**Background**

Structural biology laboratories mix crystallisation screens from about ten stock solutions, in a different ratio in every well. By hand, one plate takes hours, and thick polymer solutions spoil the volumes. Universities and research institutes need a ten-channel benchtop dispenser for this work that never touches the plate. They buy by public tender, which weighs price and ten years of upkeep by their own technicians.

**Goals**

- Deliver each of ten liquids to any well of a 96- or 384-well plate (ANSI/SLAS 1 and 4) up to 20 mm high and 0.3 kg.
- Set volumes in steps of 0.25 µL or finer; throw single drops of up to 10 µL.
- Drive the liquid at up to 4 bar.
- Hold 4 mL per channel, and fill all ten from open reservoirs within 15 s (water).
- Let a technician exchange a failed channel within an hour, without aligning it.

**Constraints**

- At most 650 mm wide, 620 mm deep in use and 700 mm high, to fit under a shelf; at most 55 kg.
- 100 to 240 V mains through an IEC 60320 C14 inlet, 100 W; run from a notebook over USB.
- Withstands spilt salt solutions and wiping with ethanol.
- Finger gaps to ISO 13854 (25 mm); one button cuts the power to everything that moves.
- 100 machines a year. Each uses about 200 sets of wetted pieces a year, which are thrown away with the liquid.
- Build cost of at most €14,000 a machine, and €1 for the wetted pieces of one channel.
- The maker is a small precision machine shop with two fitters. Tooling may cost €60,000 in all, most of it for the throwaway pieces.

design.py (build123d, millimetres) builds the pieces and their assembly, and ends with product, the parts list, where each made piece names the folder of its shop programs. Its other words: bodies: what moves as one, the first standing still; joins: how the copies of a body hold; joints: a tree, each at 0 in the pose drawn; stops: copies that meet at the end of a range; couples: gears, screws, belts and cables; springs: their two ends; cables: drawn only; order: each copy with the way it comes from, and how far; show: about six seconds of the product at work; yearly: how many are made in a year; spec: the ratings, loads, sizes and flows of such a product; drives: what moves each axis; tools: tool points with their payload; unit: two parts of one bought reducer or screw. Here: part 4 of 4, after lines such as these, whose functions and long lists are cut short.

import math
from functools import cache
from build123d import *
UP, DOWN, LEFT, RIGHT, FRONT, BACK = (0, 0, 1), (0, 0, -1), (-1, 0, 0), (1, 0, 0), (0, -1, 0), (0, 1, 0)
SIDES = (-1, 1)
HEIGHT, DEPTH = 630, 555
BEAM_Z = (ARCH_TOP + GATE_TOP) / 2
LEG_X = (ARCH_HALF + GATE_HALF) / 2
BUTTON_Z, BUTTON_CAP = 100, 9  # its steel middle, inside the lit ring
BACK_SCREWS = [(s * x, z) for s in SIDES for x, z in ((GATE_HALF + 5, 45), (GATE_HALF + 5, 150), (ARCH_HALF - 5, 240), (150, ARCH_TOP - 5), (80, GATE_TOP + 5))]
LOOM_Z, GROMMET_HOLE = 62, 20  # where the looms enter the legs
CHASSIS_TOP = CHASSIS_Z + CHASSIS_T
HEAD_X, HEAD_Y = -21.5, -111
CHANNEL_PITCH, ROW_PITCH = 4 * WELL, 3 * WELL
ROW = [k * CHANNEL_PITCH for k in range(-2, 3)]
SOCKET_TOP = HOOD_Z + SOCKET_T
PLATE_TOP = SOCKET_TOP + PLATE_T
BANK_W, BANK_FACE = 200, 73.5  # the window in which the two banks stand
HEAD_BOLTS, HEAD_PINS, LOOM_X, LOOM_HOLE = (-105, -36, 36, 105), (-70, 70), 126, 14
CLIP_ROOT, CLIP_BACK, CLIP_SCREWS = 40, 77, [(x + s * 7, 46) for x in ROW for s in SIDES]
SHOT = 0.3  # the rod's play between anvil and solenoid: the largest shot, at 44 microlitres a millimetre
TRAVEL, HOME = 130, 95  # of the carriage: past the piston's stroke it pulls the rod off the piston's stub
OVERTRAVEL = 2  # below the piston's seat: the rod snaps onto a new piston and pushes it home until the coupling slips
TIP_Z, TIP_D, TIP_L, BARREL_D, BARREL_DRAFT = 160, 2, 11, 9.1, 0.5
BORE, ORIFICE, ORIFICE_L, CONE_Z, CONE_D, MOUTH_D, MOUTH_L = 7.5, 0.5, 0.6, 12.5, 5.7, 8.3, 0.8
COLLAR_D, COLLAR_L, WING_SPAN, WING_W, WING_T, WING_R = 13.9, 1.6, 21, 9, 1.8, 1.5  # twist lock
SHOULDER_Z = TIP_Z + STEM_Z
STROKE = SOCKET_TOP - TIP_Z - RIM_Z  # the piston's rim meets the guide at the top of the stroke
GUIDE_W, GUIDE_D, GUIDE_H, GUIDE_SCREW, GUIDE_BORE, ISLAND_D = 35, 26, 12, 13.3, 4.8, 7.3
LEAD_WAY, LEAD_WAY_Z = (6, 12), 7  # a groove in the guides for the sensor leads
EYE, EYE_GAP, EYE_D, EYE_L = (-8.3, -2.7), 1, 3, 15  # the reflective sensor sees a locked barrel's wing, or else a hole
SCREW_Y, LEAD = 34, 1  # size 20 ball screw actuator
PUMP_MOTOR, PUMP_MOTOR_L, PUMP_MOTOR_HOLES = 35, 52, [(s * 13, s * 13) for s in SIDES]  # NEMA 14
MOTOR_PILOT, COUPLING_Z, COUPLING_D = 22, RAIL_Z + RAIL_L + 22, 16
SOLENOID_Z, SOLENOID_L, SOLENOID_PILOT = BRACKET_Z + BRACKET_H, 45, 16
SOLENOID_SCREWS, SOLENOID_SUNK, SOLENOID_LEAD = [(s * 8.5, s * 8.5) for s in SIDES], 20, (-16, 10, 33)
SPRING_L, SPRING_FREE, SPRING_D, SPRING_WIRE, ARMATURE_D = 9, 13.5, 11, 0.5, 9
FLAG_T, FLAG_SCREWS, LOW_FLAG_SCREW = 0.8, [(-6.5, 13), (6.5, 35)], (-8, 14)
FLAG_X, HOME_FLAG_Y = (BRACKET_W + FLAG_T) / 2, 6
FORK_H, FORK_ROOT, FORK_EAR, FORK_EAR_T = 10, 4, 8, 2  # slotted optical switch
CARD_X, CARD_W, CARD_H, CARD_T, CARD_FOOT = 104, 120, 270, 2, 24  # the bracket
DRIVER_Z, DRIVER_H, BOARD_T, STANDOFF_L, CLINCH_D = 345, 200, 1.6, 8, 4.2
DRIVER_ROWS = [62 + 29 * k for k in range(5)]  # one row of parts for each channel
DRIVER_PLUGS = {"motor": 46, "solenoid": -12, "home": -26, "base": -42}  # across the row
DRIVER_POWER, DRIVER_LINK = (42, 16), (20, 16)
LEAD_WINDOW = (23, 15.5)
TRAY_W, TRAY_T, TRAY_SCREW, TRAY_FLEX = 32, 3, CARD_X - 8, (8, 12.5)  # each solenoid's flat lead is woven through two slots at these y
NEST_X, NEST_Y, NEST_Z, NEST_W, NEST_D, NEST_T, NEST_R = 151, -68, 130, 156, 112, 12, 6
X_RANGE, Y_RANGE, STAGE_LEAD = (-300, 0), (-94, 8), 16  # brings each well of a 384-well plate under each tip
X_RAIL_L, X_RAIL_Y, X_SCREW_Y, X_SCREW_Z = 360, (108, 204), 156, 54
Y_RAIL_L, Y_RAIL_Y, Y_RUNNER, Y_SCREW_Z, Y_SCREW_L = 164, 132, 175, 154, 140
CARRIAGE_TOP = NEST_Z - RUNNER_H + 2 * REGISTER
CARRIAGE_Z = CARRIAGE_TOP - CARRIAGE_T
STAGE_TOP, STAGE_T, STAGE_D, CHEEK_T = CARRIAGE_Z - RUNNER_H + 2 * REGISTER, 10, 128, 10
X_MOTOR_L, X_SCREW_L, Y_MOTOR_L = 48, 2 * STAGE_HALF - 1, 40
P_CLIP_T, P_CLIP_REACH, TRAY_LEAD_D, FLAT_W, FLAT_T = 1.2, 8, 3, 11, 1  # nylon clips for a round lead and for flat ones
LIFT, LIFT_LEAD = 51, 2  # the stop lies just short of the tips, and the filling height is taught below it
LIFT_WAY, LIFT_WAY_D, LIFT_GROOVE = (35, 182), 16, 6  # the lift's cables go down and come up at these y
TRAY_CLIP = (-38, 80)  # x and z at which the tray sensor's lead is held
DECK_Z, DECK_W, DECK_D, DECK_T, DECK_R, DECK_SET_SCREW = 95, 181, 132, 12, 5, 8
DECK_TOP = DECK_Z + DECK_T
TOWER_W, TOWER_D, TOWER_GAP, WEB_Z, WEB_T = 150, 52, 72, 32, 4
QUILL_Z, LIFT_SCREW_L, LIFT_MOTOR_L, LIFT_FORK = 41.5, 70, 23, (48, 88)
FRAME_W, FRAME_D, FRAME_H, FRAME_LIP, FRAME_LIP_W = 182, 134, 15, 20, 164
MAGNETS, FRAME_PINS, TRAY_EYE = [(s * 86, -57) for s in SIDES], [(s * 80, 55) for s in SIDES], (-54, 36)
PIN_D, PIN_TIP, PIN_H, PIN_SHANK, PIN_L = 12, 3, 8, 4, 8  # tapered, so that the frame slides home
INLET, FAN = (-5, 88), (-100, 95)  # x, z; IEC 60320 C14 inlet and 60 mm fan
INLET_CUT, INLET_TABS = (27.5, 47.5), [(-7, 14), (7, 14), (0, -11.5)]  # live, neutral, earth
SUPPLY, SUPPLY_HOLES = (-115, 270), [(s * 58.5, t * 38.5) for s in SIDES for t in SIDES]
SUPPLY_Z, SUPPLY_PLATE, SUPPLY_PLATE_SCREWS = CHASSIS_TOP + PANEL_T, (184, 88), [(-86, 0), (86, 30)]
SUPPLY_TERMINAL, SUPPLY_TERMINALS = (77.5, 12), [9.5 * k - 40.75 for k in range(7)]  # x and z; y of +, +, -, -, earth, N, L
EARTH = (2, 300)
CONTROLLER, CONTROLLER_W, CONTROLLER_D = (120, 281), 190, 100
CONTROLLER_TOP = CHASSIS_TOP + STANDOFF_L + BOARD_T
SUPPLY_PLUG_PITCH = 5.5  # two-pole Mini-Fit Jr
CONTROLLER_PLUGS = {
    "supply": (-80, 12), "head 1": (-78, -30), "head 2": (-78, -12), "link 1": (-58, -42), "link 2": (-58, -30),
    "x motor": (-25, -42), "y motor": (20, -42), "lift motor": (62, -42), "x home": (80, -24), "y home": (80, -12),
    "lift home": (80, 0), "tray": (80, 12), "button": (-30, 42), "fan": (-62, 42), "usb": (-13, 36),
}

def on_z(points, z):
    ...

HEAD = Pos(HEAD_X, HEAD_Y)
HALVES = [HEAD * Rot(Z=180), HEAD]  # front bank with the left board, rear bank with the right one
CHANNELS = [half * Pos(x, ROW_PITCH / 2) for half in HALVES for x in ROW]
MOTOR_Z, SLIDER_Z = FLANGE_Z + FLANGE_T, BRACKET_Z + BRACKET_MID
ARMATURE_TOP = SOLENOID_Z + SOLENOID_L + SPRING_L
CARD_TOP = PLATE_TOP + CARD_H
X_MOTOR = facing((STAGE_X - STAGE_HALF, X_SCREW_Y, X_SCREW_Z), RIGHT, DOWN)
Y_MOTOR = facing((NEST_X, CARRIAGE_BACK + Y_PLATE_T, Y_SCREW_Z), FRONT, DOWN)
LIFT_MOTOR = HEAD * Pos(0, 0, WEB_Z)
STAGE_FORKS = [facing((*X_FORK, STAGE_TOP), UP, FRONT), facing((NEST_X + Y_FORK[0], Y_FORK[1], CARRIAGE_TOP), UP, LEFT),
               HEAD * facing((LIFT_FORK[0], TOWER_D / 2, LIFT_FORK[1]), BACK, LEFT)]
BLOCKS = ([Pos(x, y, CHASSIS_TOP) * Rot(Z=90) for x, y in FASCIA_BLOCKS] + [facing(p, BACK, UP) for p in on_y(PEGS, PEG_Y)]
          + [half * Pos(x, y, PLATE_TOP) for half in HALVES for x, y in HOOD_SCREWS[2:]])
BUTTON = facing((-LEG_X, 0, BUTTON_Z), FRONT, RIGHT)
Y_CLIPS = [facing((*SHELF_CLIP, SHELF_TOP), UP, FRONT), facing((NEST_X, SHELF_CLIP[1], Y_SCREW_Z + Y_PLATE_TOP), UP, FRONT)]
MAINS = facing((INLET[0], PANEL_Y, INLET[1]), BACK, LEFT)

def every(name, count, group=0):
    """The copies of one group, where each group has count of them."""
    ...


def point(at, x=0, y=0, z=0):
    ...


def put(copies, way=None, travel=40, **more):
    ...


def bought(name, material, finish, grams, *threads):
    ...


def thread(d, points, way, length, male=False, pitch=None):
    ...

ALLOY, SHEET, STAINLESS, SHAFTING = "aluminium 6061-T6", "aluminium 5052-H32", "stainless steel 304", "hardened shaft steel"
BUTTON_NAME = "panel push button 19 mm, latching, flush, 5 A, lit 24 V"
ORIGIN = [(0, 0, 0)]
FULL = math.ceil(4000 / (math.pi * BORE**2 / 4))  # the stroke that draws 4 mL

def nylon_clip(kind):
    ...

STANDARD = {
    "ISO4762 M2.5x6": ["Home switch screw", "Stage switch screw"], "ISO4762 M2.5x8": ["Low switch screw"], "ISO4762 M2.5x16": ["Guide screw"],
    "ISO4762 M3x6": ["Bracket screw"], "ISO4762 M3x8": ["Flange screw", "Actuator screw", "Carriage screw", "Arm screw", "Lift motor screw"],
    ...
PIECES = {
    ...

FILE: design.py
    "Lead clip": nylon_clip(f"flat cable clamp {FLAT_W} x {FLAT_T}"), "Tray lead clip": nylon_clip(f"P-clip {TRAY_LEAD_D} mm"),
    "Grommet": {**bought("rubber grommet for a 20 mm hole, 20 x 15, 2 mm panel", "rubber", "black rubber", 2), "flexible": True},
    "Stop button": bought(BUTTON_NAME, STAINLESS, "stainless steel", 25, thread(19, ORIGIN, DOWN, 16, True, 1)),
    "Button light": bought(BUTTON_NAME, "pc", "#7ddc2a plastic", 0.2),
    "Button nut": bought("panel nut M19 x 1, 22 across flats", "brass", "nickel", 4, thread(19, ORIGIN, UP, 3, pitch=1)),
    "Mains inlet": bought("IEC appliance inlet with switch and fuse, C14, 10 A, snap-in, 2 mm", "pa6", "black plastic", 28),
    "Fan": bought("axial fan 60 x 60 x 25, 24 V 2 W, 38 m3/h", "pbt", "black plastic", 64),
    "Power supply": bought("enclosed power supply 24 V 150 W, 6.5 A, 159 x 97 x 30", "aluminium", "aluminium", 480, thread(3, on_z(SUPPLY_HOLES, 0), UP, 3)),
    "Terminal cover": bought("clip-on cover for a 7-way terminal block, pitch 9.5", "pc", "clear", 2),
    "Inlet boot": {**bought("insulating boot for a switched appliance inlet, 30 x 50", "rubber", "black rubber", 10), "flexible": True},
    "Earth terminal": bought("earth lug M4, crimped", "copper", "tin", 0.6),
    "Earth washer": bought("toothed lock washer DIN 6797 M4", "spring steel", "zinc steel", 0.1),
    "Controller standoff": bought("brass board pillar M3 x 8 with stud", "brass", "brass", 1.6, thread(3, ORIGIN, DOWN, 6, True), thread(3, [(0, 0, STANDOFF_L)], DOWN, 6)),
    **{name: {"bought": size} for size, names in STANDARD.items() for name in names},
}


def channel(k):
    """Bodies, joints and steps of assembly of one syringe drive."""
    n, at, s = k + 1, CHANNELS[k], SIDES[k // len(ROW)]
    side, inward = (s, 0, 0), (0, -s, 0)

    def one(*names):
        return [f"{name}-{n}" for name in names]

    screw, slide, shot, piston = f"screw {n}", f"pump {n}", f"shot {n}", f"piston {n}"
    return {
        "bodies": {
            screw: one("Ball screw", "Coupling", "Pump motor shaft"),
            f"carriage {n}": one("Actuator slider", "Bracket", "Rod bush", "Anvil", "Solenoid", "Armature spring", "Home flag", "Low flag")
            + every("Bracket screw", 4, k) + every("Solenoid screw", 2, k) + every("Flag screw", 3, k),
            f"rod {n}": one("Armature", "Armature washer", "Armature screw", "Striker", "Spindle", "Rod"),
            piston: one("Piston"),
        },
        "joins": [one("Coupling", "Ball screw") + ["clamp"], one("Coupling", "Pump motor shaft") + ["clamp"], one("Rod bush", "Bracket") + ["glue"], one("Anvil", "Bracket") + ["press"],
                  one("Rod", "Spindle") + ["glue"]],
        "joints": [
            {"name": slide, "type": "slide", "on": "frame", "moves": f"carriage {n}", "at": point(at, 0, SCREW_Y, SLIDER_Z), "axis": UP, "range": [-OVERTRAVEL, TRAVEL]},
            {"name": shot, "type": "slide", "on": f"carriage {n}", "moves": f"rod {n}", "at": point(at, z=SLIDER_Z), "axis": UP, "range": [0, SHOT]},
            # The piston stays snapped to the rod; past the stroke it meets the guide, which strips it off
            {"name": piston, "type": "slide", "on": f"rod {n}", "moves": piston, "at": point(at, z=SHOULDER_Z), "axis": UP, "range": [STROKE - TRAVEL, 0],
             "after": {slide: FULL}, "comes_out": True, "holds_by": one("Piston", "Rod")},
            {"name": screw, "type": "hinge", "on": "frame", "moves": screw, "at": point(at, 0, SCREW_Y, COUPLING_Z), "axis": UP},
        ],
        "couples": [{"follows": screw, "drive": slide, "ratio": -360 / LEAD, "between": one("Ball screw", "Actuator slider"), "unit": True}],
        "stops": [*[{"joint": slide, "at": end, "between": one("Actuator slider", "Actuator rail")} for end in (-OVERTRAVEL, TRAVEL)],
                  {"joint": piston, "at": 0, "between": one("Piston", "Rod")},
                  {"joint": shot, "at": 0, "between": one("Striker", "Anvil")}, {"joint": shot, "at": SHOT, "between": one("Striker", "Solenoid")}],
        "springs": [{"copy": f"Armature spring-{n}", "from": [f"carriage {n}", point(at, z=ARMATURE_TOP - SPRING_L)], "to": [f"rod {n}", point(at, z=ARMATURE_TOP)]}],
        # The slip coupling limits the pump's push; a slip shows as steps missing at the low switch or the home switch.
        # The rod rises in its play as the carriage sinks and the lip holds the piston; the solenoid strikes it down
        "drives": [{"joint": slide, "by": one("Pump motor", "Pump motor shaft"), "rated": 50, "peak": 65, "speed": 20},
                   {"joint": shot, "by": one("Solenoid", "Armature"), "rated": 6, "peak": 25, "speed": 100}],
        "order": [
            {"group": f"hammer {n}", "steps": [
                put(one("Solenoid", "Armature")), put(one("Striker"), DOWN), put(one("Spindle"), DOWN), put(one("Rod"), DOWN),
                put(one("Armature spring"), UP), put(one("Armature washer"), UP), put(one("Armature screw"), UP)]},
            {"group": f"carriage {n}", "steps": [
                put(one("Bracket")), put(one("Rod bush"), UP, 50), put(one("Anvil"), UP), put(f"@hammer {n}", UP, 200), put(every("Solenoid screw", 2, k), DOWN, 50),
                put(one("Home flag", "Low flag"), side), put(every("Flag screw", 3, k), side)]},
            # The coupling's upper hub is clamped on the bench, its lower one through the housing's window
            {"group": f"motor {n}", "steps": [put(one("Pump motor", "Pump motor shaft")), put(one("Coupling"), DOWN)]},
            {"group": f"channel {n}", "steps": [
                put(one("Upright")), put(one("Actuator rail", "Ball screw", "Actuator slider"), side),
                put(every("Actuator screw", 6, k), side, aside={f"Actuator slider-{n}": [0, 0, 33]}),
                put(one("Motor flange"), UP), put(every("Flange screw", 2, k), UP),
                put(f"@motor {n}", UP, 50), put(every("Pump motor screw", 2, k), UP, 70),
                put(one("Home switch"), inward), put(one("Home switch screw"), inward),
                put(f"@carriage {n}", side), put(every("Bracket screw", 4, k), side)]},
        ],
    }


COUNT = len(CHANNELS)
PUMPS = [channel(k) for k in range(COUNT)]


def of_pumps(key):
    return [entry for pump in PUMPS for entry in pump[key]]


def cover_steps(name, first, count, way, mouth=DOWN, *more):
    """A cover with its bonded blocks."""
    blocks, inserts = (every(kind, len(BLOCKS))[first:first + count] for kind in ("Cover block", "Insert"))
    return {"group": name, "steps": [put(f"{name}-1"), put(blocks, way, 400), put(inserts, mouth, 10), *more]}


HEAD_STEPS = [
    *[{"group": f"syringe {k + 1}", "steps": [put(f"Barrel-{k + 1}"), put(f"Piston-{k + 1}", UP, 130)]} for k in range(COUNT)],
    {"group": "post", "steps": [put("Comb post-1"), put(every("Post dowel", 2, 0), UP), put(every("Post dowel", 2, 1), DOWN)]},
    {"group": "socket", "steps": [
        put("Socket plate-1"), put("@post", DOWN), put(every("Post screw", 2), UP), put("Post cover-1", FRONT),
        put(every("Post cover screw", 2, 0), LEFT), put(every("Post cover screw", 2, 1), RIGHT),
        put(every("Piston guide", COUNT), UP), put(every("Syringe sensor", COUNT), UP), put(every("Syringe sensor nut", COUNT), UP), put(every("Guide screw", 2 * COUNT), UP),
        put(every("Low switch", COUNT), UP), put(every("Low switch screw", COUNT), UP), put(every("Socket dowel", 2), UP),
        *[put(f"@syringe {k + 1}", DOWN, 140, turn={"at": point(at), "axis": UP, "angle": -90}) for k, at in enumerate(CHANNELS)], put(every("Barrel detent", 2 * COUNT), UP)]},
    *[{"group": f"bracket {k + 1}", "steps": [
        put(f"Board bracket-{k + 1}"), put(every("Clinch standoff", 6, k), (-s, 0, 0)), put(f"Clinch nut-{k + 1}", DOWN)]} for k, s in enumerate(SIDES)],
    {"group": "head", "steps": [
        put("Head plate-1"), put(every("Support dowel", 4), DOWN), put(["Front support-1", "Rear support-1"], UP), put(every("Support screw", 9), DOWN), put(every("Head dowel", 2), BACK),
        put("@socket", DOWN), put(every("Socket screw", 6), DOWN),
        *[step for k in range(COUNT) for step in (put(f"@channel {k + 1}", UP, 450), put(every("Upright screw", 2, k), (FRONT, BACK)[k // len(ROW)], 60))],
        put("Comb-1", DOWN, 60), put(every("Comb screw", 2), DOWN), put("Comb clip-1", DOWN), put(every("Clip screw", len(CLIP_SCREWS)), DOWN),
        put("@bracket 1", LEFT, 80), put("@bracket 2", RIGHT, 80), put(every("Board bracket screw", 4), UP, 280),
        put("Driver board-1", LEFT), put("Driver board-2", RIGHT), put(every("Driver board screw", 6, 0), LEFT), put(every("Driver board screw", 6, 1), RIGHT),
        put("Cable tray-1", UP, 60), put(every("Cable tray screw", 2), UP, 60)]},
]
STAGE_STEPS = [
    {"group": "x nut", "steps": [put("X nut block-1"), put("X nut-1", LEFT), put(every("Nut screw", 4, 0), LEFT)]},
    {"group": "x end", "steps": [put("Bearing cheek-1"), put("Buffer-2", LEFT), put(["Bearing outer ring-1", "Bearing inner ring-1"], RIGHT)]},
    {"group": "x carriage", "steps": [
        put("Carriage-1"), put("Vane-1", DOWN), put("Vane screw-1", DOWN), put("Y rail-1", UP), put(every("Y rail screw", 4), UP),
        put(["Y stop-1", "Stage switch-2"], UP), put(["Y stop screw-1", "Stage switch screw-2"], UP)]},
    {"group": "shelf", "steps": [put("Cable shelf-1"), put("Shelf nut-1", DOWN)]},
    {"group": "arm", "steps": [put("Arm-1"), put(every("Nest dowel", 2) + ["Vane-2"], DOWN), put("Vane screw-2", DOWN)]},
    {"group": "y nut", "steps": [put("Y nut block-1"), put("Y nut-1", BACK), put(every("Nut screw", 4, 1), BACK)]},
    {"group": "y drive", "steps": [put("Y motor plate-1"), put("Buffer-3", FRONT), put(["Y motor-1", "Y lead screw-1"], BACK, 160), put(every("Y motor screw", 4), FRONT, 160)]},
    {"group": "stage", "steps": [
        put("Motor cheek-1"), put("Buffer-1", RIGHT, 400), put(["X motor-1", "X lead screw-1"], LEFT, 400), put(every("X motor screw", 4), RIGHT, 400),
        put("@x nut", RIGHT, 80), put("@x end", RIGHT), put(every("Cheek dowel", 2), UP), put("Stage plate-1", UP), put(every("Stage plate screw", 4), UP),
        put(every("X rail", 2), UP), put(every("X rail screw", 18), UP), put(every("X runner", 2), RIGHT, 80),
        put("Stage switch-1", UP), put("Stage switch screw-1", UP), put("@x carriage", UP), put(every("Carriage screw", 8) + every("X block screw", 2), UP),
        put("Y runner-1", BACK, 90), put("@arm", UP), put(every("Arm screw", 4), UP), put("@y nut", UP), put(every("Y block screw", 2), UP),
        put("@y drive", BACK, 160), put(every("Y plate screw", 2), BACK, 60),
        put("@shelf", BACK), put(every("Shelf screw", 3), BACK), put(every("Lead clip", 2), UP), put(every("Lead clip screw", 2), UP)]},
]
LIFT_STEPS = [
    {"group": "quill", "steps": [put("Quill-1"), put("Lift nut-1", DOWN), put(every("Nut screw", 4, 2), DOWN)]},
    {"group": "shroud", "steps": [put("Shroud-1"), put("Shroud back-1", BACK)]},
    {"group": "deck", "steps": [
        put("Deck-1"), put(every("Magnet", 2) + every("Frame dowel", 2) + ["Tray sensor-1"], UP), put(["Tray sensor nut-1", "Vane-3"], DOWN), put("Vane screw-3", DOWN),
        put(every("Lift shaft", 2), DOWN), put(every("Shaft screw", 2), UP), put("@shroud", DOWN, 100), put("Shroud screw-1", LEFT), put("Shroud screw-2", RIGHT)]},
    {"group": "lift", "steps": [
        put("Lift tower-1"), put(every("Lift bush", 2), UP), put(["Lift motor-1", "Lift lead screw-1"], DOWN, 100), put(every("Lift motor screw", 4), UP, 80),
        put("@quill", UP, 80), put(["Stage switch-3", "Tray lead clip-1"], BACK), put(["Stage switch screw-3", "Lead clip screw-3"], BACK),
        put("Lift base-1", DOWN), put(every("Tower screw", 4), DOWN), put("Groove strip-1", DOWN), put(every("Strip screw", 4), DOWN),
        put("Sleeve-1", LEFT, 90), put("Sleeve-2", RIGHT, 90), put(every("Sleeve screw", 2, 0), LEFT), put(every("Sleeve screw", 2, 1), RIGHT),
        put("@deck", UP, 100), put(every("Shaft washer", 2), DOWN), put(every("Shaft washer screw", 2), DOWN), put(every("Quill screw", 2), UP)]},
]
FINAL_STEPS = [
    cover_steps("Front cover", 0, 2, BACK), cover_steps("Rear cover", 2, 2, DOWN, FRONT, put(every("Cover peg", 2), FRONT)), cover_steps("Hood", 4, 4, DOWN),
    {"group": "panel", "steps": [put("Back panel-1"), put("Mains inlet-1", BACK), put(["Inlet boot-1", "Fan-1"], FRONT),
                                 put(every("Fan nut", 2, 0), LEFT), put(every("Fan nut", 2, 1), RIGHT), put(every("Fan screw", 4), BACK)]},
    {"group": "supply", "steps": [put("Power supply-1"), put("Terminal cover-1", UP), put("Supply plate-1", DOWN), put(every("Supply screw", 4), DOWN)]},
    {"group": "nest", "steps": [put("Nest-1"), put("Plate plunger-1", RIGHT), put("Plate plunger-2", BACK)]},
    put("Arch-1"), put(["Stop button-1", "Button light-1"], FRONT), put("Button nut-1", BACK, 90), put("Base loop-1", FRONT, 220), put(every("Loop bolt", 4), BACK, 90),
    put("Chassis-1", BACK, 60), put(every("Chassis screw", 4), DOWN), put(every("Foot", 4) + every("Rear foot", 2), DOWN),
    put(every("Stage dowel", 2), UP), put("@stage", BACK, 400), put(every("Cheek screw", 6), DOWN), put("@Front cover", path=[[0, -110, 0], [0, 0, 360]]), put(every("Cover screw", 2), DOWN),
    put("@lift", path=[[0, 0, -30], [0, 10, 0], [0, 0, -85]]), put(every("Lift base screw", 4), DOWN), put("@nest", path=[[0, 0, 15], [0, -200, 0]]), put(every("Nest screw", 4), UP, 20),
    put("@panel", UP, 330), put(every("Back panel screw", 3), UP, 20), put("@supply", path=[[0, 0, 2], [-250, 0, 0]]), put(every("Supply plate screw", 2), UP),
    put("Earth terminal-1", UP), put("Earth washer-1", UP), put("Earth screw-1", UP), put(every("Controller standoff", 6), UP), put("Controller board-1", path=[[0, 0, 3], [260, 0, 0]]), put(every("Controller screw", 6), UP, 20),
    put("@head", FRONT, 260), put(every("Head bolt", 4), BACK, 90),
    put("Arch back-1", UP, 360), put(every("Arch back screw", len(BACK_SCREWS)), BACK, 30), put(every("Grommet", 2), BACK, 30),
    put("@Rear cover", path=[[0, 6, 0], [0, 0, 360]]), put(every("Rear cover screw", 2), BACK), put("@Hood", UP, 360), put(every("Cover screw", 6)[2:], DOWN),
    put("Trough frame-1", path=[[0, 0, PIN_H + 1], [0, -200, 0]]), put(every("Trough", COUNT), UP, 16),
]


def cable(d, cores, finish, corners, body="frame", moving=0):
    """Straight runs from corner to corner, each corner rounded; the first corners ride on a moving body."""
    spots = [Vector(c[:3]) for c in corners]
    ways = [(b - a).normalized() for a, b in zip(spots, spots[1:])]
    through = [(0, spots[0], ways[0])]
    for k in range(1, len(spots) - 1):
        r = corners[k][3] if corners[k][3:] else 3.1 * d
        through += [(k, spots[k] - ways[k - 1] * r, ways[k - 1]), (k, spots[k] + ways[k] * r, ways[k])]
    through.append((len(spots), spots[-1], ways[-1]))
    return {"d": d, "cores": cores, "finish": finish, "through": [[body if k < moving else "frame", [round(v, 2) for v in p], [round(v, 3) for v in way]] for k, p, way in through]}


def within(at, *corners):
    return [point(at, *c[:3]) + list(c[3:]) for c in corners]


def to_controller(plug, z, dx=0):
    x, y = CONTROLLER[0] + CONTROLLER_PLUGS[plug][0] + dx, CONTROLLER[1] + CONTROLLER_PLUGS[plug][1]
    return [(x, y, z), (x, y, CONTROLLER_TOP)]


def channel_cables(k):
    """The solenoid's lead is flat, 3 wide, and rolls beside it; the two sensor leads lie in the guides' groove."""
    half, n = HALVES[k // len(ROW)], k % len(ROW)
    x, y, row, face = ROW[n], ROW_PITCH / 2, DRIVER_Z + DRIVER_ROWS[n], CARD_X + STANDOFF_L + BOARD_T
    socket, lane, tray, level = y + SCREW_Y + PUMP_MOTOR / 2 + 2.5, 4 + 1.9 * n, CARD_TOP + TRAY_T + 1.2, MOTOR_Z + 10 + 3.5 * n
    flex_x, flex_y, flex_z = x + SOLENOID_LEAD[0], y + SOLENOID_LEAD[1], SOLENOID_Z + SOLENOID_LEAD[2]
    sag, roll, over = flex_z - 25, (flex_y - TRAY_FLEX[0]) / 2 - 0.2, SOCKET_TOP + GUIDE_H + FORK_H + 3

    def down_to(plug, out, at_y, z):
        return [(out, at_y, z), (out, at_y, row), (out, DRIVER_PLUGS[plug], row), (face, DRIVER_PLUGS[plug], row)]

    def along_floor(j, from_x, from_y, out, du):
        place = 2 * n + j
        way, low, high = y + LEAD_WAY[0] + 0.75 + 1.5 * (place % 4), SOCKET_TOP + LEAD_WAY_Z + 0.8 + 1.5 * (place // 4), PLATE_TOP + LEAD_WINDOW[1] - 3 + 1.5 * (place // 4)
        edge, plug = BANK_W / 2 - 3.5, DRIVER_PLUGS["base"] + du
        down = [(from_x, from_y, over), (from_x, way, over), (from_x, way, low), (edge, way, low), (edge, way, high)]
        straight = [(from_x, from_y, high), (edge, way, high, 3)]  # the last low switch lies beyond the groove's end
        return (down if from_x < edge - 10 else straight) + [(out, way, high), (out, plug, high), (out, plug, row), (face, plug, row)]

    low_x, low_y, eye_x, eye_y = x + FLAG_X + 3.4, y + LOW_FLAG_SCREW[0], x + EYE[0], y + EYE[1]
    return [
        cable(3, 4, "grey plastic", within(half, (x, socket, MOTOR_Z + PUMP_MOTOR_L - 17), (x, socket, level), *down_to("motor", 126 + 3.5 * n, socket, level))),
        cable(0.3, 2, "orange plastic", within(half, (flex_x, flex_y, flex_z), (flex_x, flex_y, sag, roll), (flex_x, TRAY_FLEX[0], sag, roll),
                                               (flex_x, TRAY_FLEX[0], tray), *down_to("solenoid", 132 + 2.2 * n, TRAY_FLEX[0], tray)), f"carriage {k + 1}", 2),
        cable(1.8, 3, "black plastic", within(half, (x + 16.3, 25, MOTOR_Z - 0.5), (x + 16.3, 25, tray + 2.2), (x + 16.3, lane, tray + 2.2), *down_to("home", 144 + 2.2 * n, lane, tray + 2.2))),
        cable(1.5, 3, "black plastic", within(half, (low_x, low_y, SOCKET_TOP + GUIDE_H + FORK_H - 3), *along_floor(0, low_x, low_y, 134 + 3.4 * n, 3))),
        cable(1.5, 3, "black plastic", within(half, (eye_x, eye_y, SOCKET_TOP + WING_T + EYE_GAP + EYE_L), *along_floor(1, eye_x, eye_y, 135.7 + 3.4 * n, -3))),
    ]


def loom(k, d, cores, plug, out, z, dx, name, level):
    """From a driver board through the head's mount, down an arch leg and on to the controller."""
    s, (u, v) = SIDES[k], plug
    x, leg = HEAD_X + s * LOOM_X, s * (LEG_X + dx)
    return cable(d, cores, "grey plastic", within(HALVES[k], (CARD_X + STANDOFF_L + BOARD_T, u, DRIVER_Z + v), (out, u, DRIVER_Z + v), (out, u, z))
                 + [(x, 62 + dx, z), (leg, 62 + dx, z, 75), (leg, 62 + dx, LOOM_Z + 2), (leg, 120, LOOM_Z + 2), (s * (240 + dx), 232 + dx, level), *to_controller(f"{name} {k + 1}", level)])


def from_lift(x, plug, level):
    """Along the groove under the lift's base, up through the chassis and under the stage."""
    y = HEAD_Y + LIFT_WAY[1] + 2
    return [(HEAD_X + x, y, 11), (HEAD_X + x, y, 35), (HEAD_X + x, 230 + x, 35), (HEAD_X + x, 230 + x, level), *to_controller(plug, level)]

def rolling(dy, plug):
    """A flat lead: through the clamp on the Y motor's plate, round the rolling bend, and through the clamp on the shelf."""
    (_, y, low), (_, _, high) = (point(at, -5 - FLAT_W / 2, 0, P_CLIP_T + FLAT_T / 2) for at in Y_CLIPS)
    bend = (high - low) / 2 - 0.5
    return [(NEST_X + 29 - 4 * min(dy, 0), y + dy, high), (-52, y + dy, high, bend), (-52, y + dy, low, bend), (60, y + dy, low), *to_controller(plug, low)]


def terminal(k, to_x, *bend):
    """Out from under the cover of the supply's terminals."""
    y, z = SUPPLY[1] + SUPPLY_TERMINALS[k], SUPPLY_Z + SUPPLY_TERMINAL[1]
    return [(SUPPLY[0] + SUPPLY_TERMINAL[0], y, z), (to_x, y, z, *bend)]


def from_supply(k, z, dx):
    start, (x, y, low) = terminal(k, -27)
    return [start, (x, y, low), (x, y, z), *to_controller("supply", z, dx)]


def to_inlet(k, tab):
    x, y, z = point(MAINS, *INLET_TABS[tab], -32)
    start, (_, back, low) = terminal(k, x)
    return [start, (x, back - 3, low), (x, back - 3, z), (x, y, z)]


# Rails. Mains, 100 to 240 V, 1 A: inlet (fuse and two-pole switch) to the supply, with a boot and a cover over the terminals; earth from the inlet to the chassis' lug and on to the supply.
#   24 V, 6.5 A: supply to the controller, whose 0 V is bonded to the chassis by one pillar. It feeds the controller's converter and, through resettable fuses, the stop relay's coil and the standby core of each link.
#   24 V drives, 6 A: from the stop relay's contact and a soft start. The button on the left leg lies in the relay's coil and in the soft start's gate, so each of the two cuts all motors, all solenoids and the fan; its lamp shows this rail.
#     The relay's break contact re-arms the soft start at every stop. The processor reads button, contact and rail. Each head's feed has a slow 3 A fuse, and the fan's a resettable one.
#   5 V, 1 A: a converter on each of the three boards, for its logic, switches and sensors. The driver boards' run on the standby core, so that a stop loses no count.
# Controller: X, Y and lift motors on a TMC2226 each (1.4, 1.4 and 0.6 A), whose stall outputs halt an axis that meets something; X, Y and lift home switches and the tray sensor on four inputs; USB to the notebook, through an ESD array.
# Each driver board: five pump motors on a TMC2226 each (0.6 A, 2 W, and a quarter of that at rest), five solenoids on a MOSFET and a resettable fuse each (2.4 A for 5 ms, one after another),
#   and five home switches, low switches and syringe sensors on fifteen inputs. One power cable and one link (RS-485, biased at the controller, and standby) reach it through an arch leg. No axis has a brake or an encoder.
LUG = (EARTH[0], EARTH[1] - 17, CHASSIS_TOP + 2.15)
TRAY_LEAD_Y = TOWER_D / 2 + P_CLIP_T + TRAY_LEAD_D / 2  # a sleeve fills its clip
CABLES = [one for k in range(COUNT) for one in channel_cables(k)] + [
    *[loom(k, 5, 2, DRIVER_POWER, 129.5, BEAM_Z + 3, 3.3, "head", 68) for k in range(2)],
    *[loom(k, 4, 4, DRIVER_LINK, 126.5, BEAM_Z - 3, -3.3, "link", 74) for k in range(2)],
    cable(3, 4, "black plastic", [point(BUTTON, z=-37), (-LEG_X, 48, BUTTON_Z), (-LEG_X, 48, LOOM_Z - 4.5), (-LEG_X, 120, LOOM_Z - 4.5), (-240, 245, 64), (-20, 245, 64), *to_controller("button", 56)]),
    cable(3, 4, "grey plastic", within(X_MOTOR, (0, 15.2, 4 - X_MOTOR_L), (0, 45, 4 - X_MOTOR_L), (-26, 45, 4 - X_MOTOR_L)) + [(-200, 236, 80), (60, 236, 80), *to_controller("x motor", 80)]),
    cable(FLAT_T, 4, "grey plastic", within(Y_MOTOR, (0, 15.2, 4 - Y_MOTOR_L), (0, 41, 4 - Y_MOTOR_L)) + rolling(-2.5, "y motor"), "x carriage", 3),
    cable(FLAT_T, 3, "black plastic", within(STAGE_FORKS[1], (-3.3, -3, 3)) + [(NEST_X + 29, 244, CARRIAGE_TOP + 3)] + rolling(3, "y home"), "x carriage", 3),
    cable(1.8, 3, "black plastic", within(STAGE_FORKS[0], (3.3, 3, 3)) + [(205, 127.2, STAGE_TOP + 3), *to_controller("x home", STAGE_TOP + 3)]),
    cable(3, 4, "grey plastic", within(HEAD, (0, 15.2, 12), (0, 40, 11)) + from_lift(0, "lift motor", 60)),
    cable(1.8, 3, "black plastic", within(HEAD, (LIFT_FORK[0] + 3.3, 29, LIFT_FORK[1] - 3), (LIFT_FORK[0] + 3.3, 29, 30), (3.3, LIFT_WAY[0], 30), (3.3, LIFT_WAY[0], 11)) + from_lift(3.3, "lift home", 52)),
    cable(1.8, 3, "black plastic", within(HEAD, (*TRAY_EYE, DECK_TOP - EYE_L), (*TRAY_EYE, 24), (TRAY_CLIP[0], TRAY_LEAD_Y, 24), (TRAY_CLIP[0], TRAY_LEAD_Y, 91), (-3.3, LIFT_WAY[0], 91), (-3.3, LIFT_WAY[0], 11))
          + from_lift(-3.3, "tray", 84), "deck", 3),
    cable(2, 2, "black plastic", [(FAN[0] + 29.8, 323, FAN[1]), (-45, 323, FAN[1]), (-45, 323, 58), *to_controller("fan", 58)]),
    cable(2.5, 1, "red plastic", from_supply(1, 58, -SUPPLY_PLUG_PITCH / 2)),
    cable(2.5, 1, "black plastic", from_supply(2, 61, SUPPLY_PLUG_PITCH / 2)),
    cable(2.5, 1, "brown plastic", to_inlet(6, 0)),
    cable(2.5, 1, "blue plastic", to_inlet(5, 1)),
    cable(2.5, 1, "green plastic", [LUG, (LUG[0], 268, LUG[2]), (-5, 268, 76.5), point(MAINS, *INLET_TABS[2], -32)]),
    cable(2.5, 1, "green plastic", terminal(4, -30, 4) + [(-14, 264, LUG[2], 4), (LUG[0], 264, LUG[2]), LUG]),
]


def all_channels(pump, shot=0):
    """For a shot the carriage sinks while the rod stays, and then the solenoid closes the gap; large volumes flow steadily."""
    return {f"{joint} {k + 1}": value for joint, value in (("pump", pump), ("shot", shot)) for k in range(COUNT)}


UNDER_TIPS = HEAD_X - NEST_X
product = {
    "name": "Ten-channel benchtop dispenser for crystallisation screens",
    "yearly": 100,
    "pieces": PIECES,
    "bodies": {
        "frame": ["Arch-1"],
        "x carriage": ["Carriage-1", "X nut block-1", "X nut-1", "Y rail-1", "Y stop-1", "Y stop screw-1", "Buffer-3", "Y motor plate-1", "Y motor-1",
                       "Vane-1", "Vane screw-1", "Stage switch-2", "Stage switch screw-2", "Lead clip-2", "Lead clip screw-2"]
        + every("X runner", 2) + every("Carriage screw", 8) + every("X block screw", 2) + every("Nut screw", 4, 0) + every("Y rail screw", 4) + every("Y plate screw", 2) + every("Y motor screw", 4),
        "carrier": ["Arm-1", "Nest-1", "Y runner-1", "Y nut block-1", "Y nut-1", "Vane-2", "Vane screw-2"]
        + every("Arm screw", 4) + every("Nest screw", 4) + every("Nest dowel", 2) + every("Plate plunger", 2) + every("Y block screw", 2) + every("Nut screw", 4, 1),
        "deck": ["Deck-1", "Quill-1", "Lift nut-1", "Shroud-1", "Shroud back-1", "Trough frame-1", "Tray sensor-1", "Tray sensor nut-1", "Vane-3", "Vane screw-3"] + every("Nut screw", 4, 2) + every("Trough", COUNT)
        + [copy for name in ("Lift shaft", "Shaft washer", "Shaft washer screw", "Shaft screw", "Quill screw", "Magnet", "Frame dowel", "Shroud screw") for copy in every(name, 2)],
        "x screw": ["X lead screw-1", "Bearing inner ring-1"], "y screw": ["Y lead screw-1"], "lift screw": ["Lift lead screw-1"],
        **{name: copies for pump in PUMPS for name, copies in pump["bodies"].items()},
    },
    # Glue is solvent cement on the two covers, epoxy in the hood and on the magnets, and retaining compound on the rods, the ball bushes and the bearing.
    "joins": of_pumps("joins")
    + [[lug, f"{cover}-1", "glue"] for lug, cover in zip(every("Cover block", len(BLOCKS)), ["Front cover"] * 2 + ["Rear cover"] * 2 + ["Hood"] * 4)]
    + [[insert, lug, "press"] for insert, lug in zip(every("Insert", len(BLOCKS)), every("Cover block", len(BLOCKS)))]  # melted in
    + [[copy, f"Board bracket-{k + 1}", "press"] for k in range(2) for copy in every("Clinch standoff", 6, k) + every("Clinch nut", 1, k)]
    + [[copy, host, how] for name, host, how in (("Head dowel", "Rear support-1", "press"), ("Socket dowel", "Socket plate-1", "press"), ("Frame dowel", "Deck-1", "press"), ("Magnet", "Deck-1", "glue"),
                                                 ("Stage dowel", "Chassis-1", "press"), ("Nest dowel", "Arm-1", "press"), ("Lift bush", "Lift tower-1", "glue"), ("Grommet", "Arch back-1", "snap")) for copy in every(name, 2)]
    + [[copy, host, "press"] for name, host in (("Support dowel", "Head plate-1"), ("Post dowel", "Comb post-1")) for copy in every(name, 4)]
    + [["Cheek dowel-1", "Motor cheek-1", "press"], ["Cheek dowel-2", "Bearing cheek-1", "press"], ["Inlet boot-1", "Mains inlet-1", "press"], ["Terminal cover-1", "Power supply-1", "clamp"]]
    + [[copy, "Trough frame-1", "rests"] for copy in every("Trough", COUNT)]
    + [["Trough frame-1", "Magnet-1", "magnet"], ["Trough frame-1", "Magnet-2", "magnet"], ["Shelf nut-1", "Cable shelf-1", "press"], ["Shroud back-1", "Shroud-1", "weld"],
       ["Bearing outer ring-1", "Bearing cheek-1", "press"], ["Bearing inner ring-1", "X lead screw-1", "glue"], ["Mains inlet-1", "Back panel-1", "snap"]],
    "joints": [
        {"name": "plate x", "type": "slide", "on": "frame", "moves": "x carriage", "at": [NEST_X, X_SCREW_Y, CARRIAGE_Z], "axis": RIGHT, "range": X_RANGE},
        {"name": "plate y", "type": "slide", "on": "x carriage", "moves": "carrier", "at": [NEST_X, Y_RUNNER, NEST_Z], "axis": BACK, "range": Y_RANGE},
        {"name": "lift", "type": "slide", "on": "frame", "moves": "deck", "at": point(HEAD, z=DECK_Z), "axis": UP, "range": [0, LIFT]},
        {"name": "x screw", "type": "hinge", "on": "frame", "moves": "x screw", "at": point(X_MOTOR), "axis": RIGHT},
        {"name": "y screw", "type": "hinge", "on": "x carriage", "moves": "y screw", "at": point(Y_MOTOR), "axis": BACK},
        {"name": "lift screw", "type": "hinge", "on": "frame", "moves": "lift screw", "at": point(LIFT_MOTOR), "axis": UP},
    ] + of_pumps("joints"),
    "couples": [{"follows": f"{axis.lower()} screw", "drive": joint, "ratio": -360 / lead, "between": [f"{axis} lead screw-1", f"{axis} nut-1"], "unit": True}
                for axis, joint, lead in (("X", "plate x", STAGE_LEAD), ("Y", "plate y", STAGE_LEAD), ("Lift", "lift", LIFT_LEAD))] + of_pumps("couples"),
    "stops": [
        {"joint": "plate x", "at": X_RANGE[0], "between": ["X nut block-1", "Buffer-1"]}, {"joint": "plate x", "at": X_RANGE[1], "between": ["X nut block-1", "Buffer-2"]},
        {"joint": "plate y", "at": Y_RANGE[0], "between": ["Y runner-1", "Y stop-1"]}, {"joint": "plate y", "at": Y_RANGE[1], "between": ["Arm-1", "Buffer-3"]},
        {"joint": "lift", "at": 0, "between": ["Deck-1", "Lift tower-1"]}, {"joint": "lift", "at": LIFT, "between": ["Shaft washer-1", "Lift tower-1"]},
    ] + of_pumps("stops"),
    "springs": of_pumps("springs"),
    "drives": [
        {"joint": "plate x", "by": ["X motor-1", "X lead screw-1"], "rated": 36, "peak": 54, "speed": 200},
        {"joint": "plate y", "by": ["Y motor-1", "Y lead screw-1"], "rated": 27, "peak": 41, "speed": 150},
        {"joint": "lift", "by": ["Lift motor-1", "Lift lead screw-1"], "rated": 50, "peak": 75, "speed": 20},
    ] + of_pumps("drives"),
    "tools": [{"on": "Nest-1", "at": [NEST_X, NEST_Y, NEST_Z + NEST_T], "payload_kg": 0.3}, {"on": "Trough frame-1", "at": point(HEAD, z=DECK_TOP + FRAME_H), "payload_kg": 0.1}],
    "cables": CABLES,
    "order": of_pumps("order") + HEAD_STEPS + STAGE_STEPS + LIFT_STEPS + FINAL_STEPS,
    "show": [
        {"move": {"lift": LIFT}, "seconds": 0.7},
        {"move": all_channels(FULL), "seconds": 1.2},
        {"move": {"lift": 0}, "seconds": 0.7},
        {"move": {"plate x": UNDER_TIPS + 50, "plate y": -75}, "seconds": 0.7},
        {"move": all_channels(FULL - SHOT, SHOT), "seconds": 0.15},
        {"move": all_channels(FULL - SHOT), "seconds": 0.1},
        {"move": {"plate x": UNDER_TIPS - 50, **all_channels(FULL - 2 * SHOT, SHOT)}, "seconds": 0.6},
        {"move": all_channels(FULL - 2 * SHOT), "seconds": 0.1},
        {"move": {"plate y": -12, **all_channels(FULL / 2)}, "seconds": 0.6},
        {"move": {"plate x": UNDER_TIPS + 50, **all_channels(0)}, "seconds": 0.7},
        {"move": {"plate x": 0, "plate y": 0}, "seconds": 0.6},
    ],
    "spec": {
        "size": [None, DEPTH, HEIGHT], "grams": 50000, "volts": 100, "watts": 100,
        "flows": [{"of": "water", "bar": 4, "in": point(CHANNELS[0], z=TIP_Z + 0.3), "out": point(CHANNELS[0], z=TIP_Z + 30), "open": {"pump 1": FULL}, "shut": {"pump 1": 0}, "bore": ORIFICE}],
    },
}
